Growers with small or terraced plots still spray from a knapsack, walking through their own mist. They need a six-rotor crop spraying drone that one person can lift from a van, fill, fly and pack away again. It works outdoors in dry weather, among crop chemicals and its own spray, and lands on stubble and rough field edges. It must hold straight rows by satellite. Between flights the user refills it and changes its energy supply by hand, without tools. Leftover liquid must drain out completely enough for rinsing.

The maker is a small machining and assembly shop. It can't lay up or cut carbon fibre, and it has money for only a few simple moulds.

| Need | Target or limit |
|---|---|
| Yearly volume | 200 |
| Liquid carried | 5 litres, 5 kg |
| Flight on one charge | 10 minutes |
| Field chargers already in use | 44.4 V nominal |
| Ready to fly, tank empty | 13 kg at most |
| Span in flight | 2.1 m at most |
| Packed by hand, propellers on | 750 mm across and 1,050 mm high at most |
| Time to spray a full tank | 4 minutes at most |
| Sprayed strip, flying 2 m above the crop | 3 m wide |
| Clearance under the spray gear, standing | 80 mm at least |
| Hard landing, full, on one side | 3 g |
| Parts and labour, without battery | USD 2,500 at most |

**Design reasoning**

**What the limits mean in newtons and watts**

At the mass limit the craft takes off at 13 + 5 = 18 kg. I aim for 10.4 kg empty, so 15.4 kg full. Each rotor then lifts 15.4 × 9.81 / 6 = 25.2 N in hover. A hard landing on one side, at the full 18 kg, puts 18 × 9.81 × 3 = 530 N into one skid.

**Lifting five litres for ten minutes**

1. *Propellers of 600 mm.* I allow 1,800 W in hover. A 44.4 V, 10 Ah pack holds 444 Wh; 80% of that, 355 Wh, lasts 11.8 minutes. With 500 mm propellers of equal efficiency the power rises by 600/500 to 2,160 W, and the time drops to 9.9 minutes. With 600 mm discs about 50 mm apart, the span is 1.90 m.

2. *Direct drive.* Hover takes 3,230 rpm and about 300 W × 0.8 / 338 rad/s = 0.7 N m per rotor, against a rated 1.0 N m. At 4,500 rpm thrust grows with speed squared to 25.2 × 1.94 = 49 N. All six give 293 N, or 1.66 times the weight at the 18 kg limit. A reducer would let the motor shrink, but adds gears and a seal in the spray. The 130 rpm per volt winding gives 0.073 N m/A, so the 1.5 N m peak takes 20 A from a 40 A controller.

3. *Bought windings, own housings.* Stator and magnet ring come as a kit, with coated windings; we turn the base and bell. Two 696 bearings with rubber seals carry a 6 mm shaft. A clip under the lower one takes the thrust, and a wave washer preloads both with 12 N.

**Six long arms in a 750 mm package**

4. *The arms fold down.* From fold to blade tip is 484 + 300 = 784 mm. Folded level, straight back across the body from a pivot 174 mm out, a motor still lies 484 − 174 = 310 mm past the centre. Even set crosswise, its blades reach √(310² + 300²) = 431 mm out, and the limit is 375. Removable arms would leave six loose pieces and eighteen leads to part. Folded down, with blades along the arms, the craft is about 650 mm across and 940 mm high.

5. *Arm tube 25 × 1 mm in 7075.* Peak thrust gives 49 N × 416 mm = 20 N m at the socket's mouth. There the tube is ground to 24.8 mm, and the stress is 52 MPa. Stiffness decides: the motor rises 3 mm, and a 20 mm tube with the same wall would double that.

6. *Thrust bears on a hard shoulder.* The socket swings on a 6 mm pin and closes up against the fork's nose. The full 49 N × 484 mm = 23.7 N m, over an 18.5 mm lever, presses there with 1,280 N; on about 99 mm² that is 13 MPa. A threaded sleeve wedges nose and socket together on a 10 degree cone. A latch would be quicker, but its play would reach the rotor 26 times larger. Five turns by hand free the sleeve.

7. *The fold has drag.* Three nested disc springs squeeze two phenolic linings with about 1,950 N. At a friction coefficient near 0.23 that makes 2 × 1,950 × 0.23 × 4.55 mm = 4 N m, against an estimated 3.1 N m of arm weight, so an unlocked arm shouldn't drop. The leads bend over an 8.5 mm radius in the fold.

**A light body without carbon**

8. *Two 1.5 mm plates, 40 mm apart.* An arm's 24 N m becomes a pair of forces over 41.5 mm: 580 N in each plate, or 145 N on each of four M3 screws. One thick plate would have to take it in bending. I use 7075 for these plates and the arm tubes, and phenolic laminate for panels. Bought carbon parts would be lighter, but the cost limit speaks for sheet and tube that we can cut.

**Liquid below, energy above**

9. *Tank between the legs.* The inside is 204 × 226 × 103 mm, 4.75 litres. A rear snout adds 0.33 and the sump 0.22; rounded edges take about 0.06. That makes 5.2 litres. The snout brings the filler out behind the plates, so the pack can stay on. The sump's cap is the drain. Rotomoulded HDPE needs only a simple mould; a blow mould would not repay itself at 200 a year.

10. *Four nozzles on the side and rear arms.* At 0.4 l/min each they empty the tank in 5 / 1.6 = 3.1 minutes. The 3 l/min pump has a bypass for the surplus. The outer tips are 1.28 m apart.

11. *Four bent legs on two skids.* Two legs share 530 N with a 64 mm offset: 17 N m each. An 18 × 1.5 mm tube sees 57 MPa, and roughly three times that, 170 MPa, at the rail clamp's locating hole. That is below 6061-T6's yield of 240 MPa. The skid is weaker: 265 N on the foam, 84 mm beyond a leg, puts 85 MPa at the tee screw's hole. Three times that is 255 MPa, over the yield; a 2 mm wall would see 210.

**Current, signals and heading**

12. *Two 90 A plugs* share a 122 A peak and isolate the drives. A distribution board feeds keyed arm plugs, a 5 V module and a 12 V pump converter. Power and signal leads run inside the tubes; 6 × 4 mm hoses are tied beneath. The compass on the rear mast gives the heading. The front antenna stands over the main leads, so it gives position only.

**Making 200 a year**

- Laser cut: 7075 body plates; 5052 motor plates, pump bracket and hatch lid; foam seal and damping pad; rubber battery pad.
- Routed phenolic: panels, tray and controller deck. Reliefs let the tabs' shoulders seat.
- Turned or milled 6061: forks, sockets, sleeves, collars, mounts, mount straps, motor housings, propeller caps, leg fittings, rail clamps, tank stops, antenna feet and post, spacers. Pocket corners are rounded for the cutter.
- Sawn tube and rod: arms, skids, rails, mast. Legs are bent to an 80 mm radius.
- 420 stainless, turned, hardened and ground: motor shafts and pivot pins.
- Turned plastic: acetal caps and nozzle stems, HDPE necks, phenolic hinge linings.
- Moulded: tank, foam skid sleeves, rubber skid ends. Printed PA12: pump hangers. Die-cut FKM: cap gaskets. Knife-cut from 8 mm foam: fork seals. Etched, soldered and lacquered with its contacts masked: distribution board.
- Bought: motor kits, bearings, propellers, pack, electronics, pump, nozzles, hose fittings and fasteners.

**Assembly and service**

1. Build both skid sides, join them with the cross rails, and add tank rails and stops.
2. Hang the pump; strap in the tank.
3. Build each arm complete with motor and fork, and set its drag on the bench.
4. Fix arms, spacers and electronics to the bottom plate, and bolt it on the legs.
5. Stand the panels in, stick the foam seals beside the forks and close the top plate.
6. Through the hatch, connect the main leads and antennas. Tie the hoses under the arms, then fit lid and tray.
7. Fit propellers, then pack.

The hatch later gives access to the terminals and controller. Four screws free a motor with its plate, and the phase plug parts as it lifts.

**Check against the brief**

- 200 a year: met by the processes chosen; no part that we make needs an injection mould.
- 5 litres: met, 5.2 litres inside.
- 10 minutes: to be tested; 11.8 by calculation. The aluminium may bring the empty craft to 11.65 kg; 355 Wh at about 2,030 W then still gives 10.5 minutes. A 9 Ah pack, though 0.25 kg lighter, would give only about 9.7. The 10 Ah pack is larger in width only, 85 mm, as it barely lifts out between the antennas. The 10.5 minutes leave 5% to spare on an assumed power, so hover power must be measured before the pack is ordered.
- 44.4 V: met, 12 cells of 3.7 V.
- 13 kg: 10.4 kg by estimate, possibly 11.65; to be weighed.
- 2.1 m span: met, 1.90 m.
- Packed size: missed. Folded, the craft is about 650 × 940 mm, but one person can't yet fold it by hand: standing on its skids, a spray arm folds only 30 degrees before its nozzle meets the ground. Full folding needs a stand, or the drained craft turned over. A 500 mm stand must come with the craft, as the blade tips hang 784 mm below pivots that are only 307 mm up. On it the craft packs about 970 mm high; its footing has to be worked out against tipping, within the 750 mm and clear of the nozzles, which swing in beneath the skids.
- 4 minutes: met at 3 bar, 3.1 minutes.
- 3 m strip: to be tested in the downwash.
- 80 mm clearance: met, 99 mm under the pump.
- 3 g landing: missed at the skid, 255 against 240 MPa; its wall must grow to 2 mm. The rest is to be tested, also on stubble; only leg and skid are calculated here.
- USD 2,500: not costed; parts and labour have to be priced. Stock sheet and tube, one set of arm parts for all six arms and few moulds serve it.
- Refilling and changing the pack without tools: met, by a screw cap, two hook-and-loop straps and two pull-off plugs.
- Draining for rinsing: not shown. Pump and hoses keep liquid when the sump's cap is off; flushing them has to be worked out, and the residue measured.
- Straight rows: not shown; the satellite fix's accuracy has to be specified and tested in flight.

Weak spots: the main supply has no fuse that could blow in flight, so it relies on the pack's protection board, whose trip point must be checked against the 122 A peak and a short. Motors are not sealed, and spray can reach them, so they rely on their coated windings and sealed bearings, which must be tested in crop chemicals, as must the hoses. Without foam the body would stand open beside the forks, by twelve gaps of about 19 × 40 mm; foam closes them, and the panels have no vents. Some mist can still creep in along the leads through the forks, so the distribution board is lacquered. Heat in the closed body has to be tested. Soaked hinge linings may let an unlocked arm sink slowly; their wet drag has to be measured before release.

The model below still lacks the stand and the skids' 2 mm wall, which hold up its release.

design.py (build123d, millimetres) builds the pieces and their assembly, and ends with product, the parts list, where each made piece names the folder of its shop programs. Its other words: bodies: what moves as one, the first standing still; joins: how the copies of a body hold; joints: a tree, each at 0 in the pose drawn; stops: copies that meet at the end of a range; cables: drawn only; order: each copy with the way it comes from, and how far; show: about six seconds of the product at work; carries: the load of its use; yearly: how many are made in a year; spec: the ratings, loads, sizes and flows of such a product; drives: what moves each axis; tools: tool points with their payload; balances: it walks, flies, swims or balances; tolerances: datums, sizes and fits that matter, by piece. Part 1 of 4:

FILE: design.py
"""Six-rotor crop spraying drone with a 5 litre tank and arms that fold down."""

from math import cos, radians, sin, tan

from build123d import *


# Holes and fits
M3, M3_PITCH, M3_CLEAR = 3, 0.5, 3.4
M4_CLEAR = 4.5
BOLT_HOLE = 3.2  # close clearance for M3
LOCATING_HOLE = 3.1  # takes the end of an M3 screw as a dowel
TAP_DEPTH = 7.5
TUBE_PLAY = 0.15  # of a drawn tube or rod in its bore
GROUND_PLAY = 0.05  # of the ground arm tube in its socket, and of the collar on that
PUSH_FIT = 0.04  # of plugs and plastic parts that are pushed in
SLIT = 1.5
EDGE = 0.5  # lead-in chamfer
PORT, PORT_PITCH = 9.73, 0.907  # G1/8, ISO 228; each stud seals by the ring that it is sold with
HOSE_D, ARM_HOSE_D = 8, 6

# Centre body
PLATE_T, FRAME_T = 2, 1.5  # of panels and brackets; of the top and bottom plate
FLOOR_Z, PLATE_GAP = 298, 40
BOTTOM_Z = FLOOR_Z - FRAME_T
CEILING_Z = FLOOR_Z + PLATE_GAP
DECK_Z = CEILING_Z + FRAME_T
TOP_R, LOBE_W = 182, 72
BOTTOM_AT_ARM, BOTTOM_AT_PANEL = 178, 173
NOTCH_R, NOTCH_W = 164, 22  # where a folded arm hangs
ARMS = (0, 60, 120, 180, 240, 300)  # the last two are the red front pair
SPRAY_ARMS = 4
PANEL_R, PANEL_W, TAB_W, TAB_AT = 169, 108, 16, 28
TAB_PLAY = 0.3
FORK_SEAL, LAMP_SEAL, LAMP_LEAD, LAMP_BORE = (153, 161), 5, (27, 13), 4  # foam beside the forks, clear of spacers and leg screws
SPACER_D = 6
TRAY_POSTS = [(x, y) for x in (-58, 58) for y in (-58, 58)]
SPACERS = [(i * x, j * y) for x, y in ((135, 40), (34, 152)) for i in (-1, 1) for j in (-1, 1)]
HATCH_D = 142  # under the tray: controller, plugs and terminals are reached through it
HATCH_LID_D, HATCH_LID_T, HATCH_EAR = 156, 1, 12
SEAL_BORE, SEAL_T = 144, 3  # squeezed to a tray post's height
GROMMET_HOLE, GROMMET_D, GROMMET_BORE, GROMMET_LIP = 12, 15, 8, 2
PUMP_GROMMET, DECK_GROMMETS = (-38, -132), [(0, 158), (0, -107)]
TRAY, TRAY_Y, TRAY_CORNER, TRAY_POST = (156, 200), 12, 40, 2
HATCH_LID_Z = DECK_Z + TRAY_POST
TRAY_Z = HATCH_LID_Z + HATCH_LID_T + TRAY_POST

# Pack
PACK, PACK_Y, PACK_CORNER, PAD_T = (85, 195, 62), 10, 6, 2
PACK_Z = TRAY_Z + PLATE_T + PAD_T
WRAP_T, WRAP_GAP = 0.6, (62, 5)
STRAP_W, STRAP_T, PACK_STRAPS = 20, 1.2, (-10, 78)
INLETS = [(-28, -132), (28, -132)]
XT90, XT90_PINS, INLET_H, INLET_UNDER, INLET_SCREWS, INLET_FLANGE = (22, 11), 11, 7, 18, 32, 3
XT90_PLUG_H = 14
XT90_LEADS_H = 11  # the leads leave by the plug's back, so that it pulls out under the front antenna

# Electronics
BOARD_R, BOARD_T, BOARD_POST = 68, 1.6, 6
BOARD_Z = FLOOR_Z + BOARD_POST
BOARD_HOLES = [(x, y) for x in (-26, 26) for y in (-26, 26)]
OUTLET_R, XT60, XT60_PINS = 60, (15.5, 8.2), 7.2
XT30, XT30_PINS, AUX_OUTLETS = (10.2, 5.2), 5, (90, 210)
TERMINALS = [(x, -43) for x in (-21, -7.5, 7.5, 21)]  # minus and plus of each battery socket
TERMINAL, TERMINAL_PINS, TERMINAL_SCREW = (10, 10, 6.5), 4.435, 4  # Wuerth REDCUBE 74650194
LUG_D, LUG_T, LUG_SLEEVE, LUG_FROM, LUG_L, LUG_LEAN = 9.5, 1, 6.7, 8.3, 21.8, (12, 0, 0, -12)
SIGNAL, PLUG_WALL, SIGNAL_PLUG, XT30_PLUG = (6.5, 4), 1, (6, 4), (9, 6)  # a plug's length outside and inside its socket
STANDOFF_H, CONTROL_DECK = 15, 64
CONTROL_Z = BOARD_Z + BOARD_T + STANDOFF_H
CONTROLLER, DAMPER_T, SIGNAL_Z = (38, 54, 13), 3, 6
SIGNAL_PORTS = {  # the way that each of the flight controller's sockets faces, and its place along that side
    "arm 1": (0, 0), "arm 2": (90, -14), "arm 3": (90, 14), "arm 4": (180, 0), "arm 5": (270, -14), "arm 6": (270, 14), "power": (90, -7),
    "receiver": (0, 14), "telemetry": (180, -14), "pump": (180, 14), "lamp": (90, 7), "rear antenna": (90, 0), "front antenna": (270, 0)}
MODULE_H = 12
POWER_MODULE, POWER_MODULE_R = (26, 44, MODULE_H), 132
RADIO, RADIO_R = (22, 38, MODULE_H), 122
CONVERTER, CONVERTER_R, CONVERTER_SCREWS = (26, 36, 15), 132, 46
LAMP = (26, 20, 8)
AERIALS, AERIAL_D, AERIAL_L = [(122, 24), (-122, 24)], 9, (50, 80)
AERIAL_HOLE, AERIAL_THREAD, AERIAL_PITCH, AERIAL_STUD = 6.5, 6.35, 0.706, 7  # SMA, 1/4-36

# Antennas
MAST_Y, MAST_D, MAST_L, MAST_FLAT, MAST_FLAT_L = 135, 6, 108, 0.5, 4
POST_Y, POST_D, POST_H, POST_SCREWS = -126, 13, 40, 6.5
FOOT_D, FOOT_T, FOOT_BOSS, FOOT_H, FOOT_FLOOR, FOOT_CIRCLE, FOOT_GRUB = 28, 3, 13, 18, 4, 20, 12
ANTENNA, ANTENNA_H, ANTENNA_CORNER = 58, 15, 14
ANTENNA_Z = DECK_Z + 2 * FOOT_FLOOR + MAST_L

# Fold. In an arm's frame x runs out along the tube, from the point over the pin, and z is up.
PIVOT_R, AXIS_Z, DIHEDRAL = 174, 312, 5
FORK_W, FORK_GAP, FORK_BACK, FORK_FACE = 36, 22, -36, 14
FORK_CORNER, FORK_POCKET = 9, 4
BRIDGE_BACK, WEB_T, WEB_TOP = 3, 7, -3
FORK_WINDOW, FORK_WINDOW_AT = 16, (-21, 8.5)
FORK_SCREW_Y, FORK_SCREWS_TOP, FORK_SCREWS_BOTTOM = 14.5, (144, 174), (144, 160)
# Disc springs draw the pin's shoulder, the knuckle and one cheek together with 1950 N. On the two friction washers that gives
# about 4 N m of drag against 3 N m of the arm's weight, so an unlocked arm stays where it is put.
PIN_D, PIN_DROP, PIN_PLAY, FOLD = 6, 5, 0.03, 90
PIN_SHANK, PIN_L, PIN_PITCH, PIN_JOURNAL, PIN_JOURNAL_L = 29, 40, 1, 12, 6
PIN_HEAD, PIN_HEAD_H = 15, 3  # its flats lie in a recess of the cheek
HEAD_RECESS, HEAD_RECESS_DEPTH, HEAD_RECESS_CORNER = (17, PIN_JOURNAL + 0.15), 2.5, 3.2
HINGE_WASHER, HINGE_WASHER_BORE, HINGE_PLAY = 1.5, 6.2, 0.5
DISCS, DISC_D, DISC_BORE, DISC_T, DISC_CONE, DISC_SQUEEZE, DISC_SEAT = 3, 12.5, 6.2, 0.7, 0.3, 0.22, (6.4, 14, 1)  # DIN 2093 A 12.5, nested
KNUCKLE_SIDES = (HINGE_WASHER - FORK_GAP / 2, FORK_GAP / 2 - HINGE_WASHER - HINGE_PLAY)
CHANNEL_W, CHANNEL_FLOOR, WIRE_BORE, WIRE_BORE_FROM = 14, 1, 18, 18
KNUCKLE_R, KNUCKLE_AT, KNUCKLE_RAMP, KNUCKLE_SHOULDER = 8.5, 1.5, 4, 15  # the wires bend over this radius
# The fork's nose and the socket share one cone, and the sleeve's cone wedges the two together.
CONE_D, CONE_ANGLE, NOSE_UNDER, NOSE_TIP, NOSE_RELIEF = 33, 10, 7, 22, 0.5
LOCK_THREAD, LOCK_PITCH, LOCK_BORE, FREE_TURNS = 30, 1.5, 30.2, 5  # five turns clear the nose
STOP_FACE = PIN_DROP - LOCK_THREAD / 2
SLEEVE_D, SLEEVE_L, SLEEVE_PLAIN, SLEEVE_AT = 36, 26.5, 15, FORK_FACE + 1.5  # it stays clear of the fork, with travel left for wear
RING_CORD, RING_GROOVE_D, RING_GROOVE_W, RING_GROOVE_AT = 1.5, 27.8, 2, 25  # O-ring 27 x 1.5, whose drag keeps the sleeve from shaking loose
THREAD_FROM, THREAD_TO, SOCKET_END, SOCKET_NECK, SOCKET_SLIT = 28.5, 58, 68, 28, 9
COLLAR_D, COLLAR_W, COLLAR_EAR, COLLAR_EAR_W, COLLAR_SCREW, COLLAR_BOSS = 33, 8, 24, 12, 20, 19.5
COLLAR_AT = SOCKET_END - COLLAR_W / 2
LOCK_TURNS = round((SOCKET_END - COLLAR_W - SLEEVE_AT - SLEEVE_L) / LOCK_PITCH)  # until the sleeve meets the collar
TUBE_D, TUBE_WALL, TUBE_FROM = 25, 1, 28
TUBE_END_D, TUBE_END_L = 24.8, 41  # ground to fit the socket
TIES, HOSE_SWING, HOSE_SIDES = (150, 250), 50, (1, 1, -1, -1)

# Motor mount. Its frame is the arm's, moved out to the rotor's axis.
MOTOR_AT = 484
MOUNT_IN, MOUNT_OUT, MOUNT_W, MOUNT_BOTTOM, MOUNT_TOP = -45, 24, 42, -12, 8
MOUNT_WALL, MOUNT_FLOOR, MOUNT_BOSS = 2.5, 3, 9
MOUNT_SCREWS = [(x, y) for x in (MOUNT_IN + 5, MOUNT_OUT - 5) for y in (-16, 16)]
MOUNT_RECESS = 0.6
CRADLE_END, CRADLE_R, CLAMP_GAP, LUG_BOTTOM = -80, 15, 1, -7
CLAMP_W, CLAMP_EAR, CLAMP_SCREW_Y = 8, 6, 18
CLAMPS = (CRADLE_END + CLAMP_W / 2, MOUNT_IN - CLAMP_W / 2 - 1)
KEEL, KEEL_W, KEEL_SCREW = 17.5, 7, sum(CLAMPS) / 2  # its screw enters the tube and sets the rotor's axis
TUBE_L = MOTOR_AT + MOUNT_IN - TUBE_FROM
ESC, ESC_AT, THERMAL_PAD = (46, 22, 11), -9, 1
ESC_POWER_Z, ESC_SIGNAL_Z, PHASE_NOSE, PHASE_NOSE_L = 3.2, 8.3, 7, 6  # its sockets
PHASE_PLAY = 0.3  # of the phase plug in the motor plate, under which its flange is bonded
ESC_Z = MOUNT_BOTTOM + MOUNT_FLOOR + THERMAL_PAD
CLINCH_HOLE = 4.2

# Motor, from the face of its foot
MOTOR_Z = MOUNT_TOP + PLATE_T
BASE_FOOT_D, BASE_FOOT_H, BASE_D, BASE_H, BASE_CIRCLE = 42, 4, 58, 7, 30
BASE_VENT, BASE_VENT_R = 9, 21
SHAFT_D, BEARING_D, BEARING_W, BALL_D, BALL_CIRCLE = 6, 15, 5, 2.8, 10.5  # bearing 696
BEARING_SEAT, JOURNAL_D = BEARING_D - 0.012, SHAFT_D - 0.01  # N7, and g5: the shaft slides in by hand
STATOR_BORE, STATOR_D, STATOR_Z, STATOR_H, STATOR_SEAT, SLOTS = 20, 52, 12, 16, 23, 24
YOKE_D, TOOTH_W, COIL_END = 31, 2.4, 3
TOWER_H, TOWER_BORE = 31, 13
BELL_D, BELL_BORE, BELL_FROM, BELL_SHOULDER = 60, 58, 8, 35
RING_H, POLES, MAGNET_T, AIR_GAP = 20, 28, 1.2, 0.4  # the rest of the ring is the iron behind the magnets
RING_TOP = STATOR_Z + (STATOR_H + RING_H) / 2
BELL_ROOF, BELL_NECK, HUB_D, HUB_TOP = 38, 43, 28, 52
BELL_VENT, BELL_VENT_R, BELL_VENTS = 9, 21, 6
BELL_SEAM_Z, BELL_SEAM_W, BELL_SEAM_DEPTH = 31, 1, 0.4
GRUB_Z, SHAFT_FLAT = 47.5, 0.5
SHAFT_END, SHAFT_COLLAR, SHAFT_PRESS, PILOT_D, PILOT_H = -2.5, 8.4, 0.03, 4, 11
CLIP_GROOVE, CLIP_T, CLIP_GROOVE_W = 5, 0.7, 0.75  # DIN 6799
WAVE_BORE, WAVE_D, WAVE_T, WAVE_FREE, WAVE_FITTED = 6.2, 8.8, 0.2, 2, 1.2  # preloads the bearings, and holds the clip against the lower one
WAVE_TURNS, WAVES_PER_TURN = 4, 2.5
COLLAR_Z = TOWER_H + WAVE_FITTED

# Propeller
PROP_HUB_D, PROP_HUB_H, PROP_CIRCLE = 34, 8, 20
PROP_TURN = (93, 92, 90, 88, 93, 82)
PROP_R, BLADE_ROOT, BLADE_TIP = 300, 11, 12
BLADE = (  # at even steps from root to tip: leading edge, trailing edge, pitch angle, thickness, rise
    (10, -10, 0, 6.0, 0), (14, -15, 16, 6.0, 3), (20, -25, 23, 5.8, 8), (24, -31, 23, 5.5, 11), (25, -33, 21, 5.1, 12),
    (24, -32, 19, 4.7, 12), (23, -30, 17, 4.4, 12), (22, -28, 15, 4.0, 12), (21, -26, 14, 3.7, 11), (19, -24, 13, 3.3, 11),
    (18, -22, 12, 3.0, 11), (16, -20, 11, 2.6, 10), (14, -18, 10, 2.3, 10), (12, -15, 9, 2.0, 10), (8, -11, 8, 1.4, 10))
CAP_D, CAP_H, CAP_RECESS, CAP_FLOOR, CAP_WINDOW, CAP_WINDOW_R = 40, 5, 33, 3, 7, 12

# Nozzle, from the mount's underside
NOZZLE_AT = -26
STEM_D, STEM_L, STEM_PORT, STEM_FLAT, STEM_BORE = 22, 33, 17, 9.5, 4
STEM_SCREWS, STEM_FLANGE_W, STEM_FLANGE_T = 31, 9, 4
BARB_THREAD, BARB_STUD, BARB_HEX, BARB_L = 6, 6, 4, 15
NOZZLE_D, NOZZLE_L, VALVE_D, VALVE_W, VALVE_AT = 16, 54, 36, 16, (26, -21)
NOZZLE_CAP_D, NOZZLE_CAP_Z, NOZZLE_CAP_H, NOZZLE_WINGS, NOZZLE_TIP = 29, -46, 26, 44, 10
NOZZLE_LUGS = (22, 6, 3)

# Landing gear
SKID_X, SKID_Z, SKID_D, SKID_WALL, SKID_L = 182, 18, 16, 1.5, 512
FOAM_D, FOAM_L, FOAM_RIBS, FOAM_GROOVE = 36, 112, 6, 1.5
SKID_END_D, SKID_END_L, SKID_END_LIP = 34, 10, 2
RUBBER_GRIP = 0.3  # of foam and rubber on the skid
LEG_X, LEG_Y, LEG_D, LEG_WALL, LEG_SPLAY, LEG_BEND = 118, 108, 18, 1.5, 30, 80
LEG_FLANGE_D, LEG_FLANGE_T, LEG_SOCKET_D, LEG_SOCKET_L, LEG_BOLT = 35, 5, 23, 30, 19
LEG_CIRCLE, LEG_SCREWS = 28, (90, 180, 270)
LEG_TOP = BOTTOM_Z - LEG_FLANGE_T
LEG_SLANT = (SKID_X - LEG_X) / sin(radians(LEG_SPLAY))
KNEE_Z = SKID_Z + LEG_SLANT * cos(radians(LEG_SPLAY))
TEE_HEEL, TEE_SEAT, TEE_H, TEE_BOLT = 11, 14, 39, 28
RAIL_Z, RAIL_OFF, RAIL_D, RAIL_WALL = 163, 18, 12, 1.5
RAIL_Y = LEG_Y + RAIL_OFF
BLOCK_W, BLOCK_H, BLOCK_FRONT, BLOCK_EAR, BLOCK_EAR_W = 24, 16, 32, 20, 12
BLOCK_LEG_SCREW, BLOCK_RAIL_SCREW = 16, 28
BLOCK_BOSS, BLOCK_BOSS_W = 15.5, 7  # its screw enters the leg and sets the clamp's height and angle
RAIL_L = 2 * LEG_X + BLOCK_W
BEARER_X, BEARER, BEARER_WALL, BEARER_L = 91, (20, 10), 1.5, 268

# Tank
TANK, TANK_CORNER, TANK_WALL = (210, 232, 109), 14, 3
TANK_Z = RAIL_Z + RAIL_D / 2 + BEARER[1]
SUMP, SUMP_DEPTH = (150, 190), 16
SNOUT_W, SNOUT_H, FILLER_Y, SNOUT_CORNER, SNOUT_ROOT = 72, 44, 214, 8, 3
NECK_D, NECK_PITCH, NECK_H, NECK_BORE = 48, 3, 18, 38
NECK_FLANGE_D, NECK_FLANGE_T, NECK_SPIGOT, NECK_RELIEF = 54, 2, 44, 5
TANK_STRAPS = (-78, 78)
TANK_STOP_D, TANK_STOP_H, TANK_STOP_FLOOR, TANK_STOP_BORE = 16, 16, 7, 6
LID_D, LID_DEPTH, LID_TOP = 58, 17, 8
GASKET_D, GASKET_BORE, GASKET_T, GASKET_SQUEEZED = 47, 41, 2, 1.6
STRAINER_D, STRAINER_H, STRAINER_T = 36, 16, 0.5

# Pump
PUMP_Z, PUMP_FROM, PUMP_JOINT, PUMP_TO, PUMP_D, PUMP_HEAD, PUMP_PORT = 123, -68, 8, 65, 44, 48, 48
PUMP_FEET = [(x, y) for x in (-48, -4) for y in (-24, 24)]
BYPASS_AT, BYPASS_D, BYPASS_H, BYPASS_THREAD = (40, 11), 9, 6, 6
PUMP_SOCKET_AT, PUMP_SOCKET_RISE = -14, 30
BUFFER_D, BUFFER_H, BUFFER_SLEEVE = 12, 8, 6
BRACKET_Z = RAIL_Z - RAIL_D / 2 - PLATE_T
HANGERS, HANGER_W, HANGER_SCREWS, HANGER_T, HANGER_EAR = (-66, 15), 8, 26, 3, 5
PORT_AXIS, PORT_REACH = 15, 23.5  # of push-in fittings for 8 mm hose
FILTER_L = 44
HOSE_TEE, HOSE_TEE_LUG = (141, 66), 13

UP = (Align.CENTER, Align.CENTER, Align.MIN)
DOWN = (Align.CENTER, Align.CENTER, Align.MAX)
CUT = Mode.SUBTRACT


def polar(r, degrees):
    return r * cos(radians(degrees)), r * sin(radians(degrees))


def turned(point, degrees):
    x, y = point
    c, s = polar(1, degrees)
    return x * c - y * s, x * s + y * c


def ring(circle, count, start=0):
    return [polar(circle / 2, start + 360 * k / count) for k in range(count)]


def facing(point, way):
    """A place at point whose z looks along way."""
    return Location(Plane(point, z_dir=way))


def half_section(points, plane=Plane.XZ):
    with BuildSketch(plane) as section:
        Polygon(*points, align=None)
    return section.sketch


def corners(sketch, *points):
    """The vertices of a sketch that lie nearest to these points."""
    return [sketch.vertices().sort_by_distance((x, y, 0))[0] for x, y in points]


def drilled(d, depth):
    """A blind hole with its drill's point, down from the present places."""
    Cylinder(d / 2, depth, align=DOWN, mode=CUT)
    with Locations((0, 0, -depth)):
        Cone(0, d / 2, d / 2 * tan(radians(20)), align=DOWN, mode=CUT)


def tapped(d=M3, pitch=M3_PITCH, depth=TAP_DEPTH):
    Cylinder(d / 2, depth, align=DOWN, mode=CUT)
    drilled(d - pitch, depth + 3 * pitch)


def thread(male, d, pitch, start, end):
    return {"male": male, "d": d, "pitch": pitch, "from": list(start), "to": list(end)}


# Centre body

def fork_holes(radii):
    return [turned((r, side * FORK_SCREW_Y), arm) for arm in ARMS for r in radii for side in (-1, 1)]


TAB_SLOTS = [(turned((PANEL_R, side * TAB_AT), arm + 30), arm + 120) for arm in ARMS for side in (-1, 1)]
LEG_HOLES = [(i * (LEG_X + x), j * LEG_Y + y) for i in (1, -1) for j in (-1, 1) for x, y in (polar(LEG_CIRCLE / 2, a) for a in LEG_SCREWS)]
CONVERTER_HOLES = [turned((CONVERTER_R, side * CONVERTER_SCREWS / 2), AUX_OUTLETS[1]) for side in (-1, 1)]
HOSE_TEE_HOLES = [(i * (HOSE_TEE[0] - HOSE_TEE_LUG), HOSE_TEE[1]) for i in (1, -1)]
BOTTOM_HOLES = fork_holes(FORK_SCREWS_BOTTOM) + SPACERS + TRAY_POSTS + LEG_HOLES + BOARD_HOLES + CONVERTER_HOLES + HOSE_TEE_HOLES
FOOT_HOLES = [polar(FOOT_CIRCLE / 2, a) for a in (270, 20, 160)]  # unequal, so that a compass goes on one way only
MAST_HOLES = [(x, MAST_Y + y) for x, y in FOOT_HOLES]
INLET_HOLES = [(x + side * INLET_SCREWS / 2, y) for x, y in INLETS for side in (-1, 1)]
POST_HOLES = [(0, side * POST_SCREWS / 2) for side in (-1, 1)]
POST_DECK_HOLES = [(x, POST_Y + y) for x, y in POST_HOLES]
TOP_HOLES = fork_holes(FORK_SCREWS_TOP) + SPACERS + TRAY_POSTS + MAST_HOLES + INLET_HOLES + POST_DECK_HOLES


def tab_slots():
    with Locations(*[Location(at, turn) for at, turn in TAB_SLOTS]):
        SlotCenterToCenter(TAB_W - 0.4, PLATE_T + TAB_PLAY, mode=CUT)


def make_bottom_plate():
    with BuildPart() as plate:
        with BuildSketch() as outline:
            RegularPolygon(BOTTOM_AT_PANEL, 6, major_radius=False)
            RegularPolygon(BOTTOM_AT_ARM, 6, major_radius=False, rotation=30, mode=Mode.INTERSECT)
            fillet(outline.vertices(), 10)
            with PolarLocations(NOTCH_R, len(ARMS)):
                RectangleRounded(NOTCH_W, NOTCH_W, 2.5, align=(Align.MIN, Align.CENTER), mode=CUT)
            tab_slots()
            with Locations(*BOTTOM_HOLES):
                Circle(M3_CLEAR / 2, mode=CUT)
            with Locations(PUMP_GROMMET):
                Circle(GROMMET_HOLE / 2, mode=CUT)
            with Locations(*AERIALS):
                Circle(AERIAL_HOLE / 2, mode=CUT)
        extrude(amount=FRAME_T)
    return plate.part


def make_top_plate():
    with BuildPart() as plate:
        with BuildSketch():
            Circle(TOP_R - 1)
            with PolarLocations(TOP_R, len(ARMS)):
                RectangleRounded(40, LOBE_W, 4, align=(Align.MAX, Align.CENTER))
            Circle(HATCH_D / 2, mode=CUT)
            tab_slots()
            with Locations(*TOP_HOLES):
                Circle(M3_CLEAR / 2, mode=CUT)
            with Locations(*INLETS):
                RectangleRounded(XT90[0] + 0.6, XT90[1] + 0.6, 2, mode=CUT)
            with Locations(*DECK_GROMMETS):
                Circle(GROMMET_HOLE / 2, mode=CUT)
        extrude(amount=FRAME_T)
    return plate.part


def make_side_panel():
    with BuildPart() as panel:
        with BuildSketch():
            Rectangle(PANEL_W, PLATE_GAP - TAB_PLAY)
            with GridLocations(2 * TAB_AT, 0, 2, 1):
                RectangleRounded(TAB_W, PLATE_GAP + 2 * FRAME_T - TAB_PLAY, 1)
            with GridLocations(2 * TAB_AT, PLATE_GAP - TAB_PLAY, 2, 2), GridLocations(TAB_W + 2.4, 0, 2, 1):
                Circle(1.2, mode=CUT)  # reliefs, so that the shoulders seat
        extrude(amount=PLATE_T)
    return panel.part


def make_fork_seal():
    inner, outer = FORK_SEAL
    at_panel = [(x, (PANEL_R - PLATE_T / 2 - x * cos(radians(30))) / sin(radians(30))) for x in (outer, inner)]
    with BuildPart() as seal:  # closed-cell foam, from a fork's cheek to the panel beside it
        with BuildSketch():
            Polygon((inner, FORK_W / 2), (outer, FORK_W / 2), *at_panel, align=None)
        extrude(amount=PLATE_GAP)
    return seal.part


def make_lamp_seal():
    with BuildPart() as seal:  # slit from its edge to the bore, to take the lamp's lead
        add(make_fork_seal())
        with Locations(facing((FORK_SEAL[0], *LAMP_LEAD), (1, 0, 0))):
            Cylinder(LAMP_BORE / 2, 40, mode=CUT)
    return seal.part


def make_hatch_lid():
    with BuildPart() as lid:
        with BuildSketch() as outline:
            Circle(HATCH_LID_D / 2)
            for turn in (45, -45):
                SlotCenterToCenter(2 * Vector(TRAY_POSTS[0]).length, HATCH_EAR, rotation=turn)
            fillet(outline.vertices().filter_by(lambda v: abs(Vector(v).length - HATCH_LID_D / 2) < 0.01 and abs(v.Y) > 1), 3)
            with Locations(*TRAY_POSTS):
                Circle(M3_CLEAR / 2, mode=CUT)
        extrude(amount=HATCH_LID_T)
    return lid.part


def make_hatch_seal():
    with BuildPart() as seal:  # closed-cell foam
        Cylinder(HATCH_LID_D / 2, SEAL_T, align=UP)
        Cylinder(SEAL_BORE / 2, SEAL_T, align=UP, mode=CUT)
    return seal.part


STRAP_SLOTS = [(side * (PACK[0] / 2 + 1.2), y) for side in (-1, 1) for y in PACK_STRAPS]


def make_battery_tray():
    with BuildPart() as tray:
        with BuildSketch():
            with Locations((0, TRAY_Y)):
                RectangleRounded(*TRAY, TRAY_CORNER)
            with Locations(*STRAP_SLOTS):
                SlotCenterToCenter(STRAP_W + 1, 3, rotation=90, mode=CUT)
            with Locations(*TRAY_POSTS):
                Circle(M3_CLEAR / 2, mode=CUT)
        extrude(amount=PLATE_T)
    return tray.part


def make_battery_pad():
    with BuildPart() as pad:  # keeps the pack from sliding
        with BuildSketch():
            RectangleRounded(PACK[0] - 10, PACK[1] - 15, 6)
        extrude(amount=PAD_T)
    return pad.part


def make_controller_deck():
    with BuildPart() as deck:
        with BuildSketch():
            RectangleRounded(CONTROL_DECK, CONTROL_DECK, 6)
            with Locations(*BOARD_HOLES):
                Circle(M3_CLEAR / 2, mode=CUT)
        extrude(amount=PLATE_T)
    return deck.part


def make_damping_pad():
    with BuildPart() as pad:
        with BuildSketch():
            RectangleRounded(CONTROLLER[0] - 2, CONTROLLER[1] - 2, 3)
        extrude(amount=DAMPER_T)
    return pad.part


def make_frame_spacer():
    with BuildPart() as spacer:
        Cylinder(SPACER_D / 2, PLATE_GAP, align=UP)
        chamfer(spacer.edges().filter_by(GeomType.CIRCLE), 0.3)
        with Locations((0, 0, PLATE_GAP), facing((0, 0, 0), (0, 0, -1))):
            tapped(depth=TAP_DEPTH + 2)
    return spacer.part


def make_distribution_board():
    with BuildPart() as board:
        with BuildSketch():
            RegularPolygon(BOARD_R, 12, major_radius=False, rotation=15)
            with Locations(*BOARD_HOLES):
                Circle(BOLT_HOLE / 2, mode=CUT)
            with Locations(*TERMINALS), GridLocations(TERMINAL_PINS, TERMINAL_PINS, 3, 3):
                Circle(0.925, mode=CUT)
            with PolarLocations(OUTLET_R, len(ARMS)), GridLocations(0, XT60_PINS, 1, 2):
                Circle(1.35, mode=CUT)
            with Locations(*[turned((OUTLET_R, side * XT30_PINS / 2), a) for a in AUX_OUTLETS for side in (-1, 1)]):
                Circle(0.95, mode=CUT)
        extrude(amount=BOARD_T)
    return board.part


MAST_FLATS = (FOOT_GRUB - FOOT_FLOOR, MAST_L - FOOT_GRUB + FOOT_FLOOR)


def make_mast():
    with BuildPart() as mast:
        Cylinder(MAST_D / 2, MAST_L, align=UP)
        with Locations(*[(0, MAST_D / 2 - MAST_FLAT, z) for z in MAST_FLATS]):  # the grub screws' flats set the compass's heading
            Box(MAST_D, MAST_D, MAST_FLAT_L, align=(Align.CENTER, Align.MIN, Align.CENTER), mode=CUT)
    return mast.part


def make_antenna_post():
    r, under = POST_D / 2, POST_H - FOOT_T
    with BuildPart() as post:
        revolve(half_section([(0, 0), (r - EDGE, 0), (r, EDGE), (r, under), (FOOT_D / 2 - EDGE, under), (FOOT_D / 2, under + EDGE), (FOOT_D / 2, POST_H), (0, POST_H)]), Axis.Z)
        with Locations(*[(x, y, under) for x, y in FOOT_HOLES]):
            Cylinder(M3_CLEAR / 2, FOOT_T, align=UP, mode=CUT)
        with Locations(*[facing((x, y, 0), (0, 0, -1)) for x, y in POST_HOLES]):
            tapped()
    return post.part


def make_mast_foot():
    with BuildPart() as foot:
        revolve(half_section([(0, 0), (FOOT_D / 2, 0), (FOOT_D / 2, FOOT_T - EDGE), (FOOT_D / 2 - EDGE, FOOT_T), (FOOT_BOSS / 2, FOOT_T),
                              (FOOT_BOSS / 2, FOOT_H - EDGE), (FOOT_BOSS / 2 - EDGE, FOOT_H), (0, FOOT_H)]), Axis.Z)
        with Locations((0, 0, FOOT_H)):
            Cylinder((MAST_D + TUBE_PLAY) / 2, FOOT_H - FOOT_FLOOR, align=DOWN, mode=CUT)
        with Locations(*FOOT_HOLES):
            Cylinder(M3_CLEAR / 2, FOOT_T, align=UP, mode=CUT)
        with Locations(facing((0, 0, FOOT_GRUB), (0, 1, 0))):
            Cylinder(M3 / 2, FOOT_BOSS, align=UP, mode=CUT)
    return foot.part


# Fold

def level(z, x):
    """The height in an arm's frame, at x along it, of the level plane z."""
    return (z - AXIS_Z - x * sin(radians(DIHEDRAL))) / cos(radians(DIHEDRAL))


def cone(x):
    """The radius of the lock's cone, at x along an arm."""
    return CONE_D / 2 - (x - FORK_FACE) * tan(radians(CONE_ANGLE))


def cone_end(d):
    """Where along an arm the lock's cone has come down to the diameter d."""
    return FORK_FACE + (CONE_D - d) / 2 / tan(radians(CONE_ANGLE))


ARM_FRAME = Pos(PIVOT_R, 0, AXIS_Z) * Rot(0, -DIHEDRAL, 0)
FORK_TAPS = [ARM_FRAME.inverse() * facing((r, side * FORK_SCREW_Y, z), (0, 0, way))
             for radii, z, way in ((FORK_SCREWS_TOP, CEILING_Z, 1), (FORK_SCREWS_BOTTOM, FLOOR_Z, -1)) for r in radii for side in (-1, 1)]


def make_hinge_fork():
    brow = FORK_FACE - 5
    with BuildPart() as fork:
        with BuildSketch(Plane.XZ) as cheek:
            Polygon((FORK_BACK, level(FLOOR_Z, FORK_BACK)), (FORK_FACE, level(FLOOR_Z, FORK_FACE)), (FORK_FACE, level(CEILING_Z, brow) - 5),
                    (brow, level(CEILING_Z, brow)), (FORK_BACK, level(CEILING_Z, FORK_BACK)), align=None)
            fillet(corners(cheek, (FORK_FACE, level(FLOOR_Z, FORK_FACE))), FORK_CORNER)
            with Locations(FORK_WINDOW_AT):
                Circle(FORK_WINDOW / 2, mode=CUT)
            with Locations((0, -PIN_DROP)):
                Circle(PIN_D / 2, mode=CUT)
        extrude(amount=FORK_W / 2, both=True)
        # the nose, which thrust bears on and the sleeve closes over
        revolve(half_section([(FORK_FACE, 0), (FORK_FACE, cone(FORK_FACE)), (NOSE_TIP, cone(NOSE_TIP)), (NOSE_TIP, 0)], Plane.XY), Axis.X)
        with Locations((FORK_FACE, 0, NOSE_UNDER)):
            Box(NOSE_TIP, FORK_W, FORK_W, align=(Align.MIN, Align.CENTER, Align.MAX), mode=CUT)
        with Locations(facing((0, 0, -PIN_DROP), (0, 1, 0))):
            Cylinder(PIN_JOURNAL / 2, FORK_W, align=UP, mode=CUT)
        with BuildSketch(Plane.XZ.offset(-FORK_W / 2)), Locations((0, -PIN_DROP)):  # keeps the pin from turning
            RectangleRounded(*HEAD_RECESS, HEAD_RECESS_CORNER)
        extrude(amount=HEAD_RECESS_DEPTH, mode=CUT)
        # the knuckle's slot, the wires' way over the web, and the open back
        for x, height, way, side in ((STOP_FACE, NOSE_UNDER, -1, Align.MIN), (BRIDGE_BACK, WEB_TOP, 1, Align.MAX), (STOP_FACE - WEB_T, WEB_TOP, -1, Align.MAX)):
            with BuildSketch(Plane.XY.offset(height)):
                with Locations((x, 0)):
                    RectangleRounded(60, FORK_GAP, FORK_POCKET, align=(side, Align.CENTER))
            extrude(amount=way * PLATE_GAP, mode=CUT)
        with Locations(*FORK_TAPS):
            tapped()
    return fork.part


def make_tube_socket():
    r, neck, bore, wires = LOCK_THREAD / 2, SOCKET_NECK / 2, (TUBE_END_D + GROUND_PLAY) / 2, WIRE_BORE / 2
    back, step = KNUCKLE_AT - KNUCKLE_R, NOSE_TIP + NOSE_RELIEF
    with BuildPart() as socket:
        revolve(half_section([(back, 0), (back, r), (KNUCKLE_SHOULDER, r), (KNUCKLE_SHOULDER, cone(KNUCKLE_SHOULDER)), (cone_end(LOCK_THREAD), r),
                              (THREAD_TO - 1, r), (THREAD_TO, neck), (SOCKET_END - 0.3, neck), (SOCKET_END, neck - 0.3), (SOCKET_END, bore + EDGE), (SOCKET_END - EDGE, bore),
                              (TUBE_FROM, bore), (TUBE_FROM, wires + 1), (TUBE_FROM - 1, wires), (WIRE_BORE_FROM, wires), (WIRE_BORE_FROM, 0)], Plane.XY), Axis.X)
        with BuildSketch(), Locations((RING_GROOVE_AT, RING_GROOVE_D / 2)):
            Rectangle(RING_GROOVE_W, 2 * RING_CORD, align=(Align.CENTER, Align.MIN))
        revolve(axis=Axis.X, mode=CUT)
        for y, side in zip(KNUCKLE_SIDES, (Align.MAX, Align.MIN)):
            with Locations((KNUCKLE_SHOULDER, y, 0)):
                Box(40, 20, 40, align=(Align.MAX, side, Align.CENTER), mode=CUT)
        with BuildSketch(Plane.YZ.offset(step)):  # the step for the fork's nose, and the wires' channel
            with Locations((0, NOSE_UNDER)):
                Rectangle(40, 20, align=(Align.CENTER, Align.MIN))
            with Locations((0, CHANNEL_FLOOR)):
                RectangleRounded(CHANNEL_W, 20, FORK_POCKET, align=(Align.CENTER, Align.MIN))
        extrude(amount=-40, mode=CUT)
        with BuildSketch(Plane.XZ):  # the knuckle's end swings clear of web and bridge, and the channel's floor runs into it without an edge
            with BuildLine():
                end = CenterArc((KNUCKLE_AT, CHANNEL_FLOOR - KNUCKLE_R), KNUCKLE_R, 90, 125)
                ramp = CenterArc((KNUCKLE_AT, CHANNEL_FLOOR + KNUCKLE_RAMP), KNUCKLE_RAMP, 270, 45)
                Polyline(end @ 1, (6, -r - 2.5), (-20, -r - 2.5), (-20, r), ramp @ 1 + Vector(10, 10), ramp @ 1)
            make_face()
        extrude(amount=FORK_GAP, both=True, mode=CUT)
        with Locations(facing((0, 0, -PIN_DROP), (0, 1, 0))):
            Cylinder(PIN_D / 2, 40, mode=CUT)
        with Locations(facing((COLLAR_AT, 0, 0), (0, 1, 0))):
            Cylinder(LOCATING_HOLE / 2, 40, mode=CUT)
        with Locations((SOCKET_END, 0, 0)):
            Box(2 * SOCKET_SLIT, SLIT, 40, mode=CUT)
    return socket.part


def make_lock_sleeve():
    r, bore, crest, mouth = SLEEVE_D / 2, LOCK_BORE / 2, LOCK_THREAD / 2, cone(SLEEVE_AT)
    with BuildPart() as sleeve:
        revolve(half_section([(mouth + 0.3, 0), (r - EDGE, 0), (r, EDGE), (r, SLEEVE_L - 1), (r - 1, SLEEVE_L), (crest, SLEEVE_L), (crest, SLEEVE_PLAIN),
                              (bore, SLEEVE_PLAIN), (bore, cone_end(LOCK_BORE) - SLEEVE_AT), (cone(SLEEVE_AT + 0.3), 0.3)]), Axis.Z)
    return sleeve.part


def make_lock_ring():
    with BuildPart() as o_ring:
        Torus((RING_GROOVE_D + LOCK_BORE) / 4, RING_CORD / 2)
    return o_ring.part


def make_pivot_pin():
    r, screw, journal, head, top = (PIN_D - PIN_PLAY) / 2, PIN_D / 2, (PIN_JOURNAL - PIN_PLAY) / 2, PIN_HEAD / 2, PIN_JOURNAL_L + PIN_HEAD_H
    with BuildPart() as pin:  # hardened and ground
        revolve(half_section([(0, -PIN_L), (screw - EDGE, -PIN_L), (screw, EDGE - PIN_L), (screw, -PIN_SHANK), (r, -PIN_SHANK), (r, 0), (journal - 0.3, 0), (journal, 0.3),
                              (journal, PIN_JOURNAL_L), (head, PIN_JOURNAL_L), (head, top - EDGE), (head - EDGE, top), (0, top)]), Axis.Z)
        with Locations((0, 0, PIN_JOURNAL_L)), GridLocations(0, PIN_JOURNAL + PIN_HEAD, 1, 2):
            Box(PIN_HEAD, PIN_HEAD, PIN_HEAD_H, align=UP, mode=CUT)
    return pin.part


def make_hinge_washer():
    with BuildPart() as washer:  # a friction lining, bonded to the knuckle
        Cylinder(PIN_JOURNAL / 2, HINGE_WASHER, align=UP)
        chamfer(washer.edges().filter_by(GeomType.CIRCLE).sort_by(Axis.Z)[-1], 0.3)
        Cylinder(HINGE_WASHER_BORE / 2, HINGE_WASHER, align=UP, mode=CUT)
    return washer.part


def make_disc_spring():
    with BuildPart() as disc:  # drawn free; the nut presses it nearly flat
        revolve(half_section([(DISC_D / 2, 0), (DISC_D / 2, DISC_T), (DISC_BORE / 2, DISC_CONE + DISC_T), (DISC_BORE / 2, DISC_CONE)]), Axis.Z)
    return disc.part


def make_arm_collar():
    with BuildPart() as collar:
        with BuildSketch() as outline:
            Circle(COLLAR_D / 2)
            Rectangle(COLLAR_EAR, COLLAR_EAR_W, align=(Align.MIN, Align.CENTER))
            Rectangle(COLLAR_W, 2 * COLLAR_BOSS)
            fillet(outline.vertices().filter_by(lambda v: 1 < abs(v.Y) < COLLAR_D / 2), 1.5)
            Circle((SOCKET_NECK + GROUND_PLAY) / 2, mode=CUT)
            Rectangle(COLLAR_EAR + 1, SLIT, align=(Align.MIN, Align.CENTER), mode=CUT)
        extrude(amount=COLLAR_W)
        with Locations(facing((COLLAR_SCREW, 0, COLLAR_W / 2), (0, 1, 0))):
            Cylinder(M3_CLEAR / 2, COLLAR_EAR_W, align=UP, mode=CUT)
            Cylinder(M3 / 2, COLLAR_EAR_W, align=DOWN, mode=CUT)
        with Locations(facing((0, 0, COLLAR_W / 2), (0, 1, 0))):  # two screws pin socket and tube, and end flush with the wires' way
            Cylinder(M3 / 2, 2 * COLLAR_BOSS, mode=CUT)
    return collar.part


def make_arm_tube():
    with BuildPart() as tube:
        with BuildSketch(Plane.YZ):
            Circle(TUBE_D / 2)
            Circle(TUBE_D / 2 - TUBE_WALL, mode=CUT)
        extrude(amount=TUBE_L)
        with BuildSketch(Plane.YZ):
            Circle(TUBE_D)
            Circle(TUBE_END_D / 2, mode=CUT)
        extrude(amount=TUBE_END_L, mode=CUT)
        with Locations(facing((COLLAR_AT - TUBE_FROM, 0, 0), (0, 1, 0))):
            Cylinder(LOCATING_HOLE / 2, 2 * TUBE_D, mode=CUT)
        with Locations((MOTOR_AT + KEEL_SCREW - TUBE_FROM, 0, 0)):
            Cylinder(LOCATING_HOLE / 2, TUBE_D, align=DOWN, mode=CUT)
    return tube.part


# Motor mount

CLAMP_HOLES = [(x, side * CLAMP_SCREW_Y) for x in CLAMPS for side in (-1, 1)]
STEM_HOLES = [(NOZZLE_AT, side * STEM_SCREWS / 2) for side in (-1, 1)]


def make_motor_mount():
    length, middle, height = MOUNT_OUT - MOUNT_IN, (MOUNT_OUT + MOUNT_IN) / 2, MOUNT_TOP - MOUNT_BOTTOM
    with BuildPart() as mount:
        with BuildSketch(Plane.YZ.offset(MOUNT_IN)) as cradle:
            Circle(CRADLE_R)
            Rectangle(MOUNT_W, -2 * LUG_BOTTOM)
            Rectangle(KEEL_W, KEEL, align=(Align.CENTER, Align.MAX))
            fillet(cradle.vertices().filter_by(lambda v: KEEL_W < abs(v.X) < CRADLE_R and v.Y < -1), 4)
            fillet(corners(cradle, (KEEL_W / 2, -CRADLE_R), (-KEEL_W / 2, -CRADLE_R)), 4)
            Circle(TUBE_D / 2, mode=CUT)
            with Locations((0, -CLAMP_GAP / 2)):
                Rectangle(50, 20, align=(Align.CENTER, Align.MIN), mode=CUT)
        extrude(amount=CRADLE_END - MOUNT_IN)
        with BuildSketch():  # the waist between the lugs
            with Locations(*[(sum(CLAMPS) / 2, side * (CRADLE_R + 10.5)) for side in (-1, 1)]):
                RectangleRounded(CLAMPS[1] - CLAMPS[0] - CLAMP_W, 20, 4)
        extrude(amount=height, both=True, mode=CUT)
        with Locations((middle, 0, MOUNT_BOTTOM)):
            Box(length, MOUNT_W, height, align=UP)
        fillet(mount.edges().filter_by(Axis.Z).group_by(Axis.X)[-1], 2)
        with BuildSketch(Plane.XY.offset(MOUNT_TOP)) as pocket:  # the speed controller's room
            with Locations((middle, 0)):
                Rectangle(length - 2 * MOUNT_WALL, MOUNT_W - 2 * MOUNT_BOSS)
            with Locations((NOZZLE_AT + STEM_FLANGE_W / 2, 0)):
                Rectangle(MOUNT_OUT - MOUNT_BOSS - 1 - NOZZLE_AT - STEM_FLANGE_W / 2, MOUNT_W - 2 * MOUNT_WALL, align=(Align.MIN, Align.CENTER))
            fillet(pocket.vertices(), 3.2)
            with Locations((MOUNT_IN, 0)):
                Rectangle(4 * MOUNT_WALL, CHANNEL_W)
        extrude(amount=MOUNT_FLOOR - height, mode=CUT)
        with BuildSketch(Plane.XZ.offset(MOUNT_W / 2), Plane.XZ.offset(-MOUNT_W / 2)):  # a sunk field in each side
            with Locations((middle, (MOUNT_TOP + MOUNT_BOTTOM) / 2)):
                RectangleRounded(length - 12, height - 8, 3.2)
        extrude(amount=MOUNT_RECESS, both=True, mode=CUT)
        with Locations(*MOUNT_SCREWS):
            Cylinder(M3_CLEAR / 2, 2 * height, mode=CUT)
        with Locations(*CLAMP_HOLES):
            Cylinder(M3 / 2, 2 * height, mode=CUT)
        with Locations((KEEL_SCREW, 0, 0)):
            Cylinder(M3 / 2, KEEL, align=DOWN, mode=CUT)
        with Locations(*[facing((x, y, MOUNT_BOTTOM), (0, 0, -1)) for x, y in STEM_HOLES]):  # for the nozzle stem; unused on the front arms
            tapped()
    return mount.part


def make_mount_strap():
    with BuildPart() as strap:
        with BuildSketch() as outline:
            Circle(CRADLE_R)
            Rectangle(MOUNT_W, 2 * CLAMP_EAR)
            fillet(outline.vertices().filter_by(lambda v: 1 < abs(v.X) < CRADLE_R and v.Y > 1), 1.5)
            Circle(TUBE_D / 2, mode=CUT)
            with Locations((0, CLAMP_GAP / 2)):
                Rectangle(50, 20, align=(Align.CENTER, Align.MAX), mode=CUT)
        extrude(amount=CLAMP_W)
        with Locations(*[facing((side * CLAMP_SCREW_Y, 0, CLAMP_W / 2), (0, 1, 0)) for side in (-1, 1)]):
            Cylinder(M3_CLEAR / 2, CLAMP_EAR, align=UP, mode=CUT)
    return strap.part


BASE_HOLES = ring(BASE_CIRCLE, 4, 45)


def make_motor_plate():
    with BuildPart() as plate:
        with BuildSketch():
            with Locations(((MOUNT_OUT + MOUNT_IN) / 2, 0)):
                RectangleRounded(MOUNT_OUT - MOUNT_IN, MOUNT_W, 2)
            Circle(8, mode=CUT)  # room for the shaft's clip
            with Locations((-BASE_VENT_R, 0)):
                Circle(BASE_VENT / 2, mode=CUT)  # for the phase wires
            with Locations(*BASE_HOLES):
                Circle(M3_CLEAR / 2, mode=CUT)
            with Locations(*MOUNT_SCREWS):
                Circle(CLINCH_HOLE / 2, mode=CUT)
        extrude(amount=PLATE_T)
    return plate.part


# Motor

def make_motor_base():
    seat, bore, tower = BEARING_SEAT / 2, TOWER_BORE / 2, STATOR_BORE / 2 - 0.025
    with BuildPart() as base:
        revolve(half_section([(seat + 0.3, 0), (BASE_FOOT_D / 2, 0), (BASE_FOOT_D / 2, BASE_FOOT_H), (BASE_D / 2 - 1, BASE_FOOT_H), (BASE_D / 2, BASE_FOOT_H + 1),
                              (BASE_D / 2, BASE_H), (STATOR_SEAT / 2, BASE_H), (STATOR_SEAT / 2, STATOR_Z), (tower, STATOR_Z), (tower, TOWER_H - EDGE),
                              (tower - EDGE, TOWER_H), (seat + 0.3, TOWER_H), (seat, TOWER_H - 0.3), (seat, TOWER_H - BEARING_W), (bore, TOWER_H - BEARING_W),
                              (bore, BEARING_W), (seat, BEARING_W), (seat, 0.3)]), Axis.Z)
        with Locations(*BASE_HOLES):
            Cylinder(M3 / 2, BASE_H, align=UP, mode=CUT)
        with PolarLocations(BASE_VENT_R, 4):
            Cylinder(BASE_VENT / 2, BASE_H, align=UP, mode=CUT)
    return base.part


PROP_HOLES = ring(PROP_CIRCLE, 4, 45)


def make_motor_bell():
    r, bore, hub, shaft = BELL_D / 2, BELL_BORE / 2, HUB_D / 2, SHAFT_D / 2
    with BuildPart() as bell:  # balanced with its magnets and shaft
        revolve(half_section([(bore + 0.3, BELL_FROM), (r, BELL_FROM), (r, BELL_SHOULDER), (r - 2, BELL_SHOULDER + 2), (hub + 4, BELL_NECK), (hub, BELL_NECK),
                              (hub, HUB_TOP - EDGE), (hub - EDGE, HUB_TOP), (shaft, HUB_TOP), (shaft, BELL_ROOF), (hub + 6, BELL_ROOF),
                              (bore - 1.5, BELL_SHOULDER - 1), (bore - 1.5, RING_TOP), (bore, RING_TOP), (bore, BELL_FROM + 0.3)]), Axis.Z)
        with BuildSketch(Plane.XZ), Locations((r, BELL_SEAM_Z)):  # the seam between roof and rim
            Rectangle(2 * BELL_SEAM_DEPTH, BELL_SEAM_W, align=(Align.CENTER, Align.MIN))
        revolve(axis=Axis.Z, mode=CUT)
        with PolarLocations(BELL_VENT_R, BELL_VENTS, 30), Locations((0, 0, BELL_FROM)):
            Cylinder(BELL_VENT / 2, HUB_TOP, align=UP, mode=CUT)
        with Locations(*[(x, y, HUB_TOP) for x, y in PROP_HOLES]):
            tapped(depth=TAP_DEPTH - 0.5)
        with Locations(facing((0, 0, GRUB_Z), (1, 0, 0))):
            Cylinder(M3 / 2, hub, align=UP, mode=CUT)
    return bell.part


def make_motor_shaft():
    r, groove, collar, press, pilot = JOURNAL_D / 2, CLIP_GROOVE / 2, SHAFT_COLLAR / 2, (SHAFT_D + SHAFT_PRESS) / 2, PILOT_D / 2 - 0.02
    top, low = HUB_TOP + PILOT_H, -CLIP_T
    with BuildPart() as shaft:
        revolve(half_section([(0, SHAFT_END), (r - 0.3, SHAFT_END), (r, SHAFT_END + 0.3), (r, low), (groove, low), (groove, low + CLIP_GROOVE_W), (r, low + CLIP_GROOVE_W),
                              (r, COLLAR_Z), (collar, COLLAR_Z), (collar, BELL_ROOF), (press, BELL_ROOF), (press, HUB_TOP - 1), (press - EDGE, HUB_TOP - EDGE),
                              (pilot, HUB_TOP - EDGE), (pilot, top - EDGE), (pilot - EDGE, top), (0, top)]), Axis.Z)
        with Locations((SHAFT_D / 2 - SHAFT_FLAT, 0, GRUB_Z)):  # the grub screw's flat
            Box(2, SHAFT_D, 4, align=(Align.MIN, Align.CENTER, Align.CENTER), mode=CUT)
    return shaft.part


def make_stator():
    with BuildPart() as stator:
        with BuildSketch():
            Circle(STATOR_D / 2)
            Circle(STATOR_D / 2 - 1.2, mode=CUT)
            with PolarLocations(STATOR_D / 2, SLOTS, 180 / SLOTS):
                Rectangle(4, 1.6, mode=CUT)
            Circle(YOKE_D / 2)
            with PolarLocations(YOKE_D / 2 - 1, SLOTS):
                Rectangle((STATOR_D - YOKE_D) / 2 + 0.4, TOOTH_W, align=(Align.MIN, Align.CENTER))
            Circle(STATOR_BORE / 2, mode=CUT)
        extrude(amount=STATOR_H)
    return stator.part


def make_winding():
    inner, outer = YOKE_D / 2 + 0.1, STATOR_D / 2 - 1.4
    with BuildPart() as winding:
        with BuildSketch(Plane.XZ):
            with Locations((inner, STATOR_H / 2)):
                RectangleRounded(outer - inner, STATOR_H + 2 * COIL_END, 2, align=(Align.MIN, Align.CENTER))
        revolve(axis=Axis.Z)
        with PolarLocations(inner - 1, SLOTS):
            Box(outer - inner + 2, TOOTH_W, STATOR_H, align=(Align.MIN, Align.CENTER, Align.MIN), mode=CUT)
        with PolarLocations(inner + 2.5, SLOTS, 180 / SLOTS):
            Box(outer - inner, 0.6, 4 * STATOR_H, align=(Align.MIN, Align.CENTER, Align.CENTER), mode=CUT)
    return winding.part


def make_magnet_ring():
    face = STATOR_D / 2 + AIR_GAP
    with BuildPart() as magnets:
        with BuildSketch():
            Circle(BELL_BORE / 2 - 0.025)
            Circle(face, mode=CUT)
            with PolarLocations(face, POLES):
                Rectangle(2 * MAGNET_T, 1, mode=CUT)
        extrude(amount=RING_H)
    return magnets.part


def make_inner_ring():
    with BuildPart() as inner:
        Cylinder(4.45, BEARING_W, align=UP)
        Cylinder(SHAFT_D / 2, BEARING_W, align=UP, mode=CUT)
        with Locations((0, 0, BEARING_W / 2)):
            Torus(BALL_CIRCLE / 2, BALL_D / 2 + 0.02, mode=CUT)
    return inner.part

def make_outer_ring():
    with BuildPart() as outer:
        revolve(half_section([(4.55, 0.3), (6.2, 0.3), (6.2, 0), (BEARING_D / 2, 0), (BEARING_D / 2, BEARING_W), (6.2, BEARING_W),
                              (6.2, BEARING_W - 0.3), (4.55, BEARING_W - 0.3)]), Axis.Z)
        with Locations((0, 0, BEARING_W / 2)):  # the row of balls, drawn as one ring
            Torus(BALL_CIRCLE / 2, BALL_D / 2)
    return outer.part


def make_wave_washer():
    pitch = WAVE_FREE / (WAVE_TURNS + 1 - 1 / WAVES_PER_TURN / 2)  # it starts in a trough and ends on a crest
    rise, sweep = (pitch - WAVE_T - 0.01) / 2, round(360 * WAVE_TURNS - 180 / WAVES_PER_TURN)
    heights = {a: pitch * (a - sweep / 2) / 360 - rise * cos(radians(WAVES_PER_TURN * a)) - WAVE_T / 2 for a in range(0, sweep + 1, 12)}
    edges = [Edge.make_spline([(*polar(d / 2, a), z) for a, z in heights.items()], parameters=list(heights)) for d in (WAVE_BORE, WAVE_D)]
    with BuildPart() as washer:  # one flat wire coiled crest to crest, drawn free and with an even pitch
        extrude(Face.make_surface_from_curves(*edges), amount=WAVE_T, dir=(0, 0, 1))
    return washer.part


def phase_nose(fit=0):
    with BuildPart() as nose:
        Cylinder((PHASE_NOSE + fit) / 2, PHASE_NOSE_L, align=DOWN)
        with Locations((1 - PHASE_NOSE / 2, 0, 0)):  # its key
            Box(PHASE_NOSE, PHASE_NOSE, PHASE_NOSE_L, align=(Align.MAX, Align.CENTER, Align.MAX), mode=CUT)
    return nose.part


def make_phase_plug():
    under = MOUNT_TOP - ESC_Z - ESC[2]
    with BuildPart() as plug:  # it lines the phase wires' way through plate and base, and plugs in as the motor goes on
        Cylinder(BASE_VENT / 2 + 1.5, under, align=UP)
        Cylinder((BASE_VENT - PHASE_PLAY) / 2, under + PLATE_T + BASE_H, align=UP)
        with Locations((0, 0, under)):
            Cylinder(BASE_VENT / 2 - 1, PLATE_T + BASE_H, align=UP, mode=CUT)
        add(phase_nose(PUSH_FIT))
    return plug.part


def make_shaft_clip():
    with BuildPart() as clip:
        with BuildSketch():
            Circle(5.5)
            Circle(CLIP_GROOVE / 2, mode=CUT)
            Polygon((0, 2.05), (1.5, 2.05), (6, 2.8), (6, -2.8), (1.5, -2.05), (0, -2.05), align=None, mode=CUT)
        extrude(amount=CLIP_T)
    return clip.part


def make_propeller(hand):
    """hand: 1 turns anticlockwise seen from above, -1 clockwise."""
    stations = (0.03, 0.12, 0.3, 0.55, 0.8)
    with BuildPart() as propeller:
        for way in (1, -1):
            for k, (lead, trail, angle, thick, rise) in enumerate(BLADE):
                r = BLADE_ROOT + (PROP_R - BLADE_ROOT) * k / (len(BLADE) - 1)
                chord, slope = lead - trail, tan(radians(angle))
                camber = 0.035 * chord * min(r / 60, 1) ** 2

                def skin(s, side):
                    y = lead - s * chord
                    half = thick * (1.48 * s ** 0.5 - 0.63 * s - 1.76 * s ** 2 + 1.42 * s ** 3 - 0.51 * s ** 4) + 0.25 * s
                    return way * hand * y, PROP_HUB_H / 2 + rise + y * slope + 4 * camber * s * (1 - s) + side * half

                with BuildSketch(Plane.YZ.offset(way * r)):
                    with BuildLine():
                        for side in (1, -1):
                            Spline(*[skin(s, side) for s in (0, *stations, 1)])
                        Line(skin(1, 1), skin(1, -1))
                    make_face()
            loft()
            with BuildSketch(), Locations((way * (PROP_R - BLADE_TIP - 0.1), way * hand * sum(BLADE[-1][:2]) / 2)):  # the rounded tip
                Rectangle(2 * BLADE_TIP, 4 * BLADE_TIP, align=(Align.MIN if way > 0 else Align.MAX, Align.CENTER))
                Ellipse(BLADE_TIP, BLADE_TIP + 1, mode=CUT)
            extrude(amount=4 * PROP_HUB_H, mode=CUT)
        Cylinder(PROP_HUB_D / 2, PROP_HUB_H, align=UP)
        with Locations((0, 0, PROP_HUB_H)):  # the seat of the cap
            Cylinder(CAP_D / 2 + 0.5, CAP_H, align=UP, mode=CUT)
        Cylinder(PILOT_D / 2, PROP_HUB_H, align=UP, mode=CUT)
        with Locations(*PROP_HOLES):
            Cylinder(BOLT_HOLE / 2, PROP_HUB_H, align=UP, mode=CUT)
    return propeller.part


def make_propeller_cap():
    r, recess, pilot = CAP_D / 2, CAP_RECESS / 2, (PILOT_D + 0.1) / 2
    with BuildPart() as cap:
        revolve(half_section([(pilot, 0), (r - EDGE, 0), (r, EDGE), (r, CAP_H - 1), (r - 1, CAP_H), (recess + EDGE, CAP_H), (recess, CAP_H - EDGE),
                              (recess, CAP_FLOOR), (pilot, CAP_FLOOR)]), Axis.Z)
        with Locations(*PROP_HOLES):
            Cylinder(M3_CLEAR / 2, CAP_H, align=UP, mode=CUT)
        with PolarLocations(CAP_WINDOW_R, 4):
            Cylinder(CAP_WINDOW / 2, CAP_H, align=UP, mode=CUT)
    return cap.part


# Nozzle

def make_nozzle_stem():
    with BuildPart() as stem:
        Cylinder(STEM_D / 2, STEM_L, align=DOWN)
        chamfer(stem.edges().sort_by(Axis.Z)[0], EDGE)
        with BuildSketch() as flange:
            Circle(STEM_D / 2)
            SlotCenterToCenter(STEM_SCREWS, STEM_FLANGE_W, rotation=90)
            fillet(flange.vertices().filter_by(lambda v: 1 < abs(v.Y) < STEM_D / 2), 3.2)
            with GridLocations(0, STEM_SCREWS, 1, 2):
                Circle(M3_CLEAR / 2, mode=CUT)
        extrude(amount=-STEM_FLANGE_T)
        with Locations((-STEM_FLAT, 0, -STEM_PORT)):  # the seat of the hose barb
            Box(5, STEM_D, 12, align=(Align.MAX, Align.CENTER, Align.CENTER), mode=CUT)
        with Locations(facing((0, 0, -STEM_L), (0, 0, -1))):
            Cylinder(PORT / 2, 8, align=DOWN, mode=CUT)
            drilled(8.8, 10)
            drilled(STEM_BORE, STEM_L - STEM_PORT + 3)
        with Locations(facing((-STEM_FLAT, 0, -STEM_PORT), (-1, 0, 0))):
            Cylinder(BARB_THREAD / 2, BARB_STUD + 1.5, align=DOWN, mode=CUT)
            drilled(BARB_THREAD - 1, STEM_FLAT)
    return stem.part


def make_hose_barb():
    with BuildPart() as barb:
        with BuildSketch():
            RegularPolygon(4, 6, major_radius=False)
        extrude(amount=BARB_HEX)
        revolve(half_section([(0, -BARB_STUD), (BARB_THREAD / 2, -BARB_STUD), (BARB_THREAD / 2, 0), (3.5, 0), (3.5, 9), (2, 9), (2, 10.5), (2.3, 11), (1.8, BARB_L), (0, BARB_L)]), Axis.Z)
        Cylinder(1.3, 3 * BARB_L, mode=CUT)
    return barb.part


def make_hose_nut():
    with BuildPart() as nut:  # squeezes the hose on the barb's bead
        revolve(half_section([(3.5, 0), (4.5, 0), (4.5, 9), (4, 10), (ARM_HOSE_D / 2, 10), (ARM_HOSE_D / 2, 5), (3.5, 5)]), Axis.Z)
    return nut.part
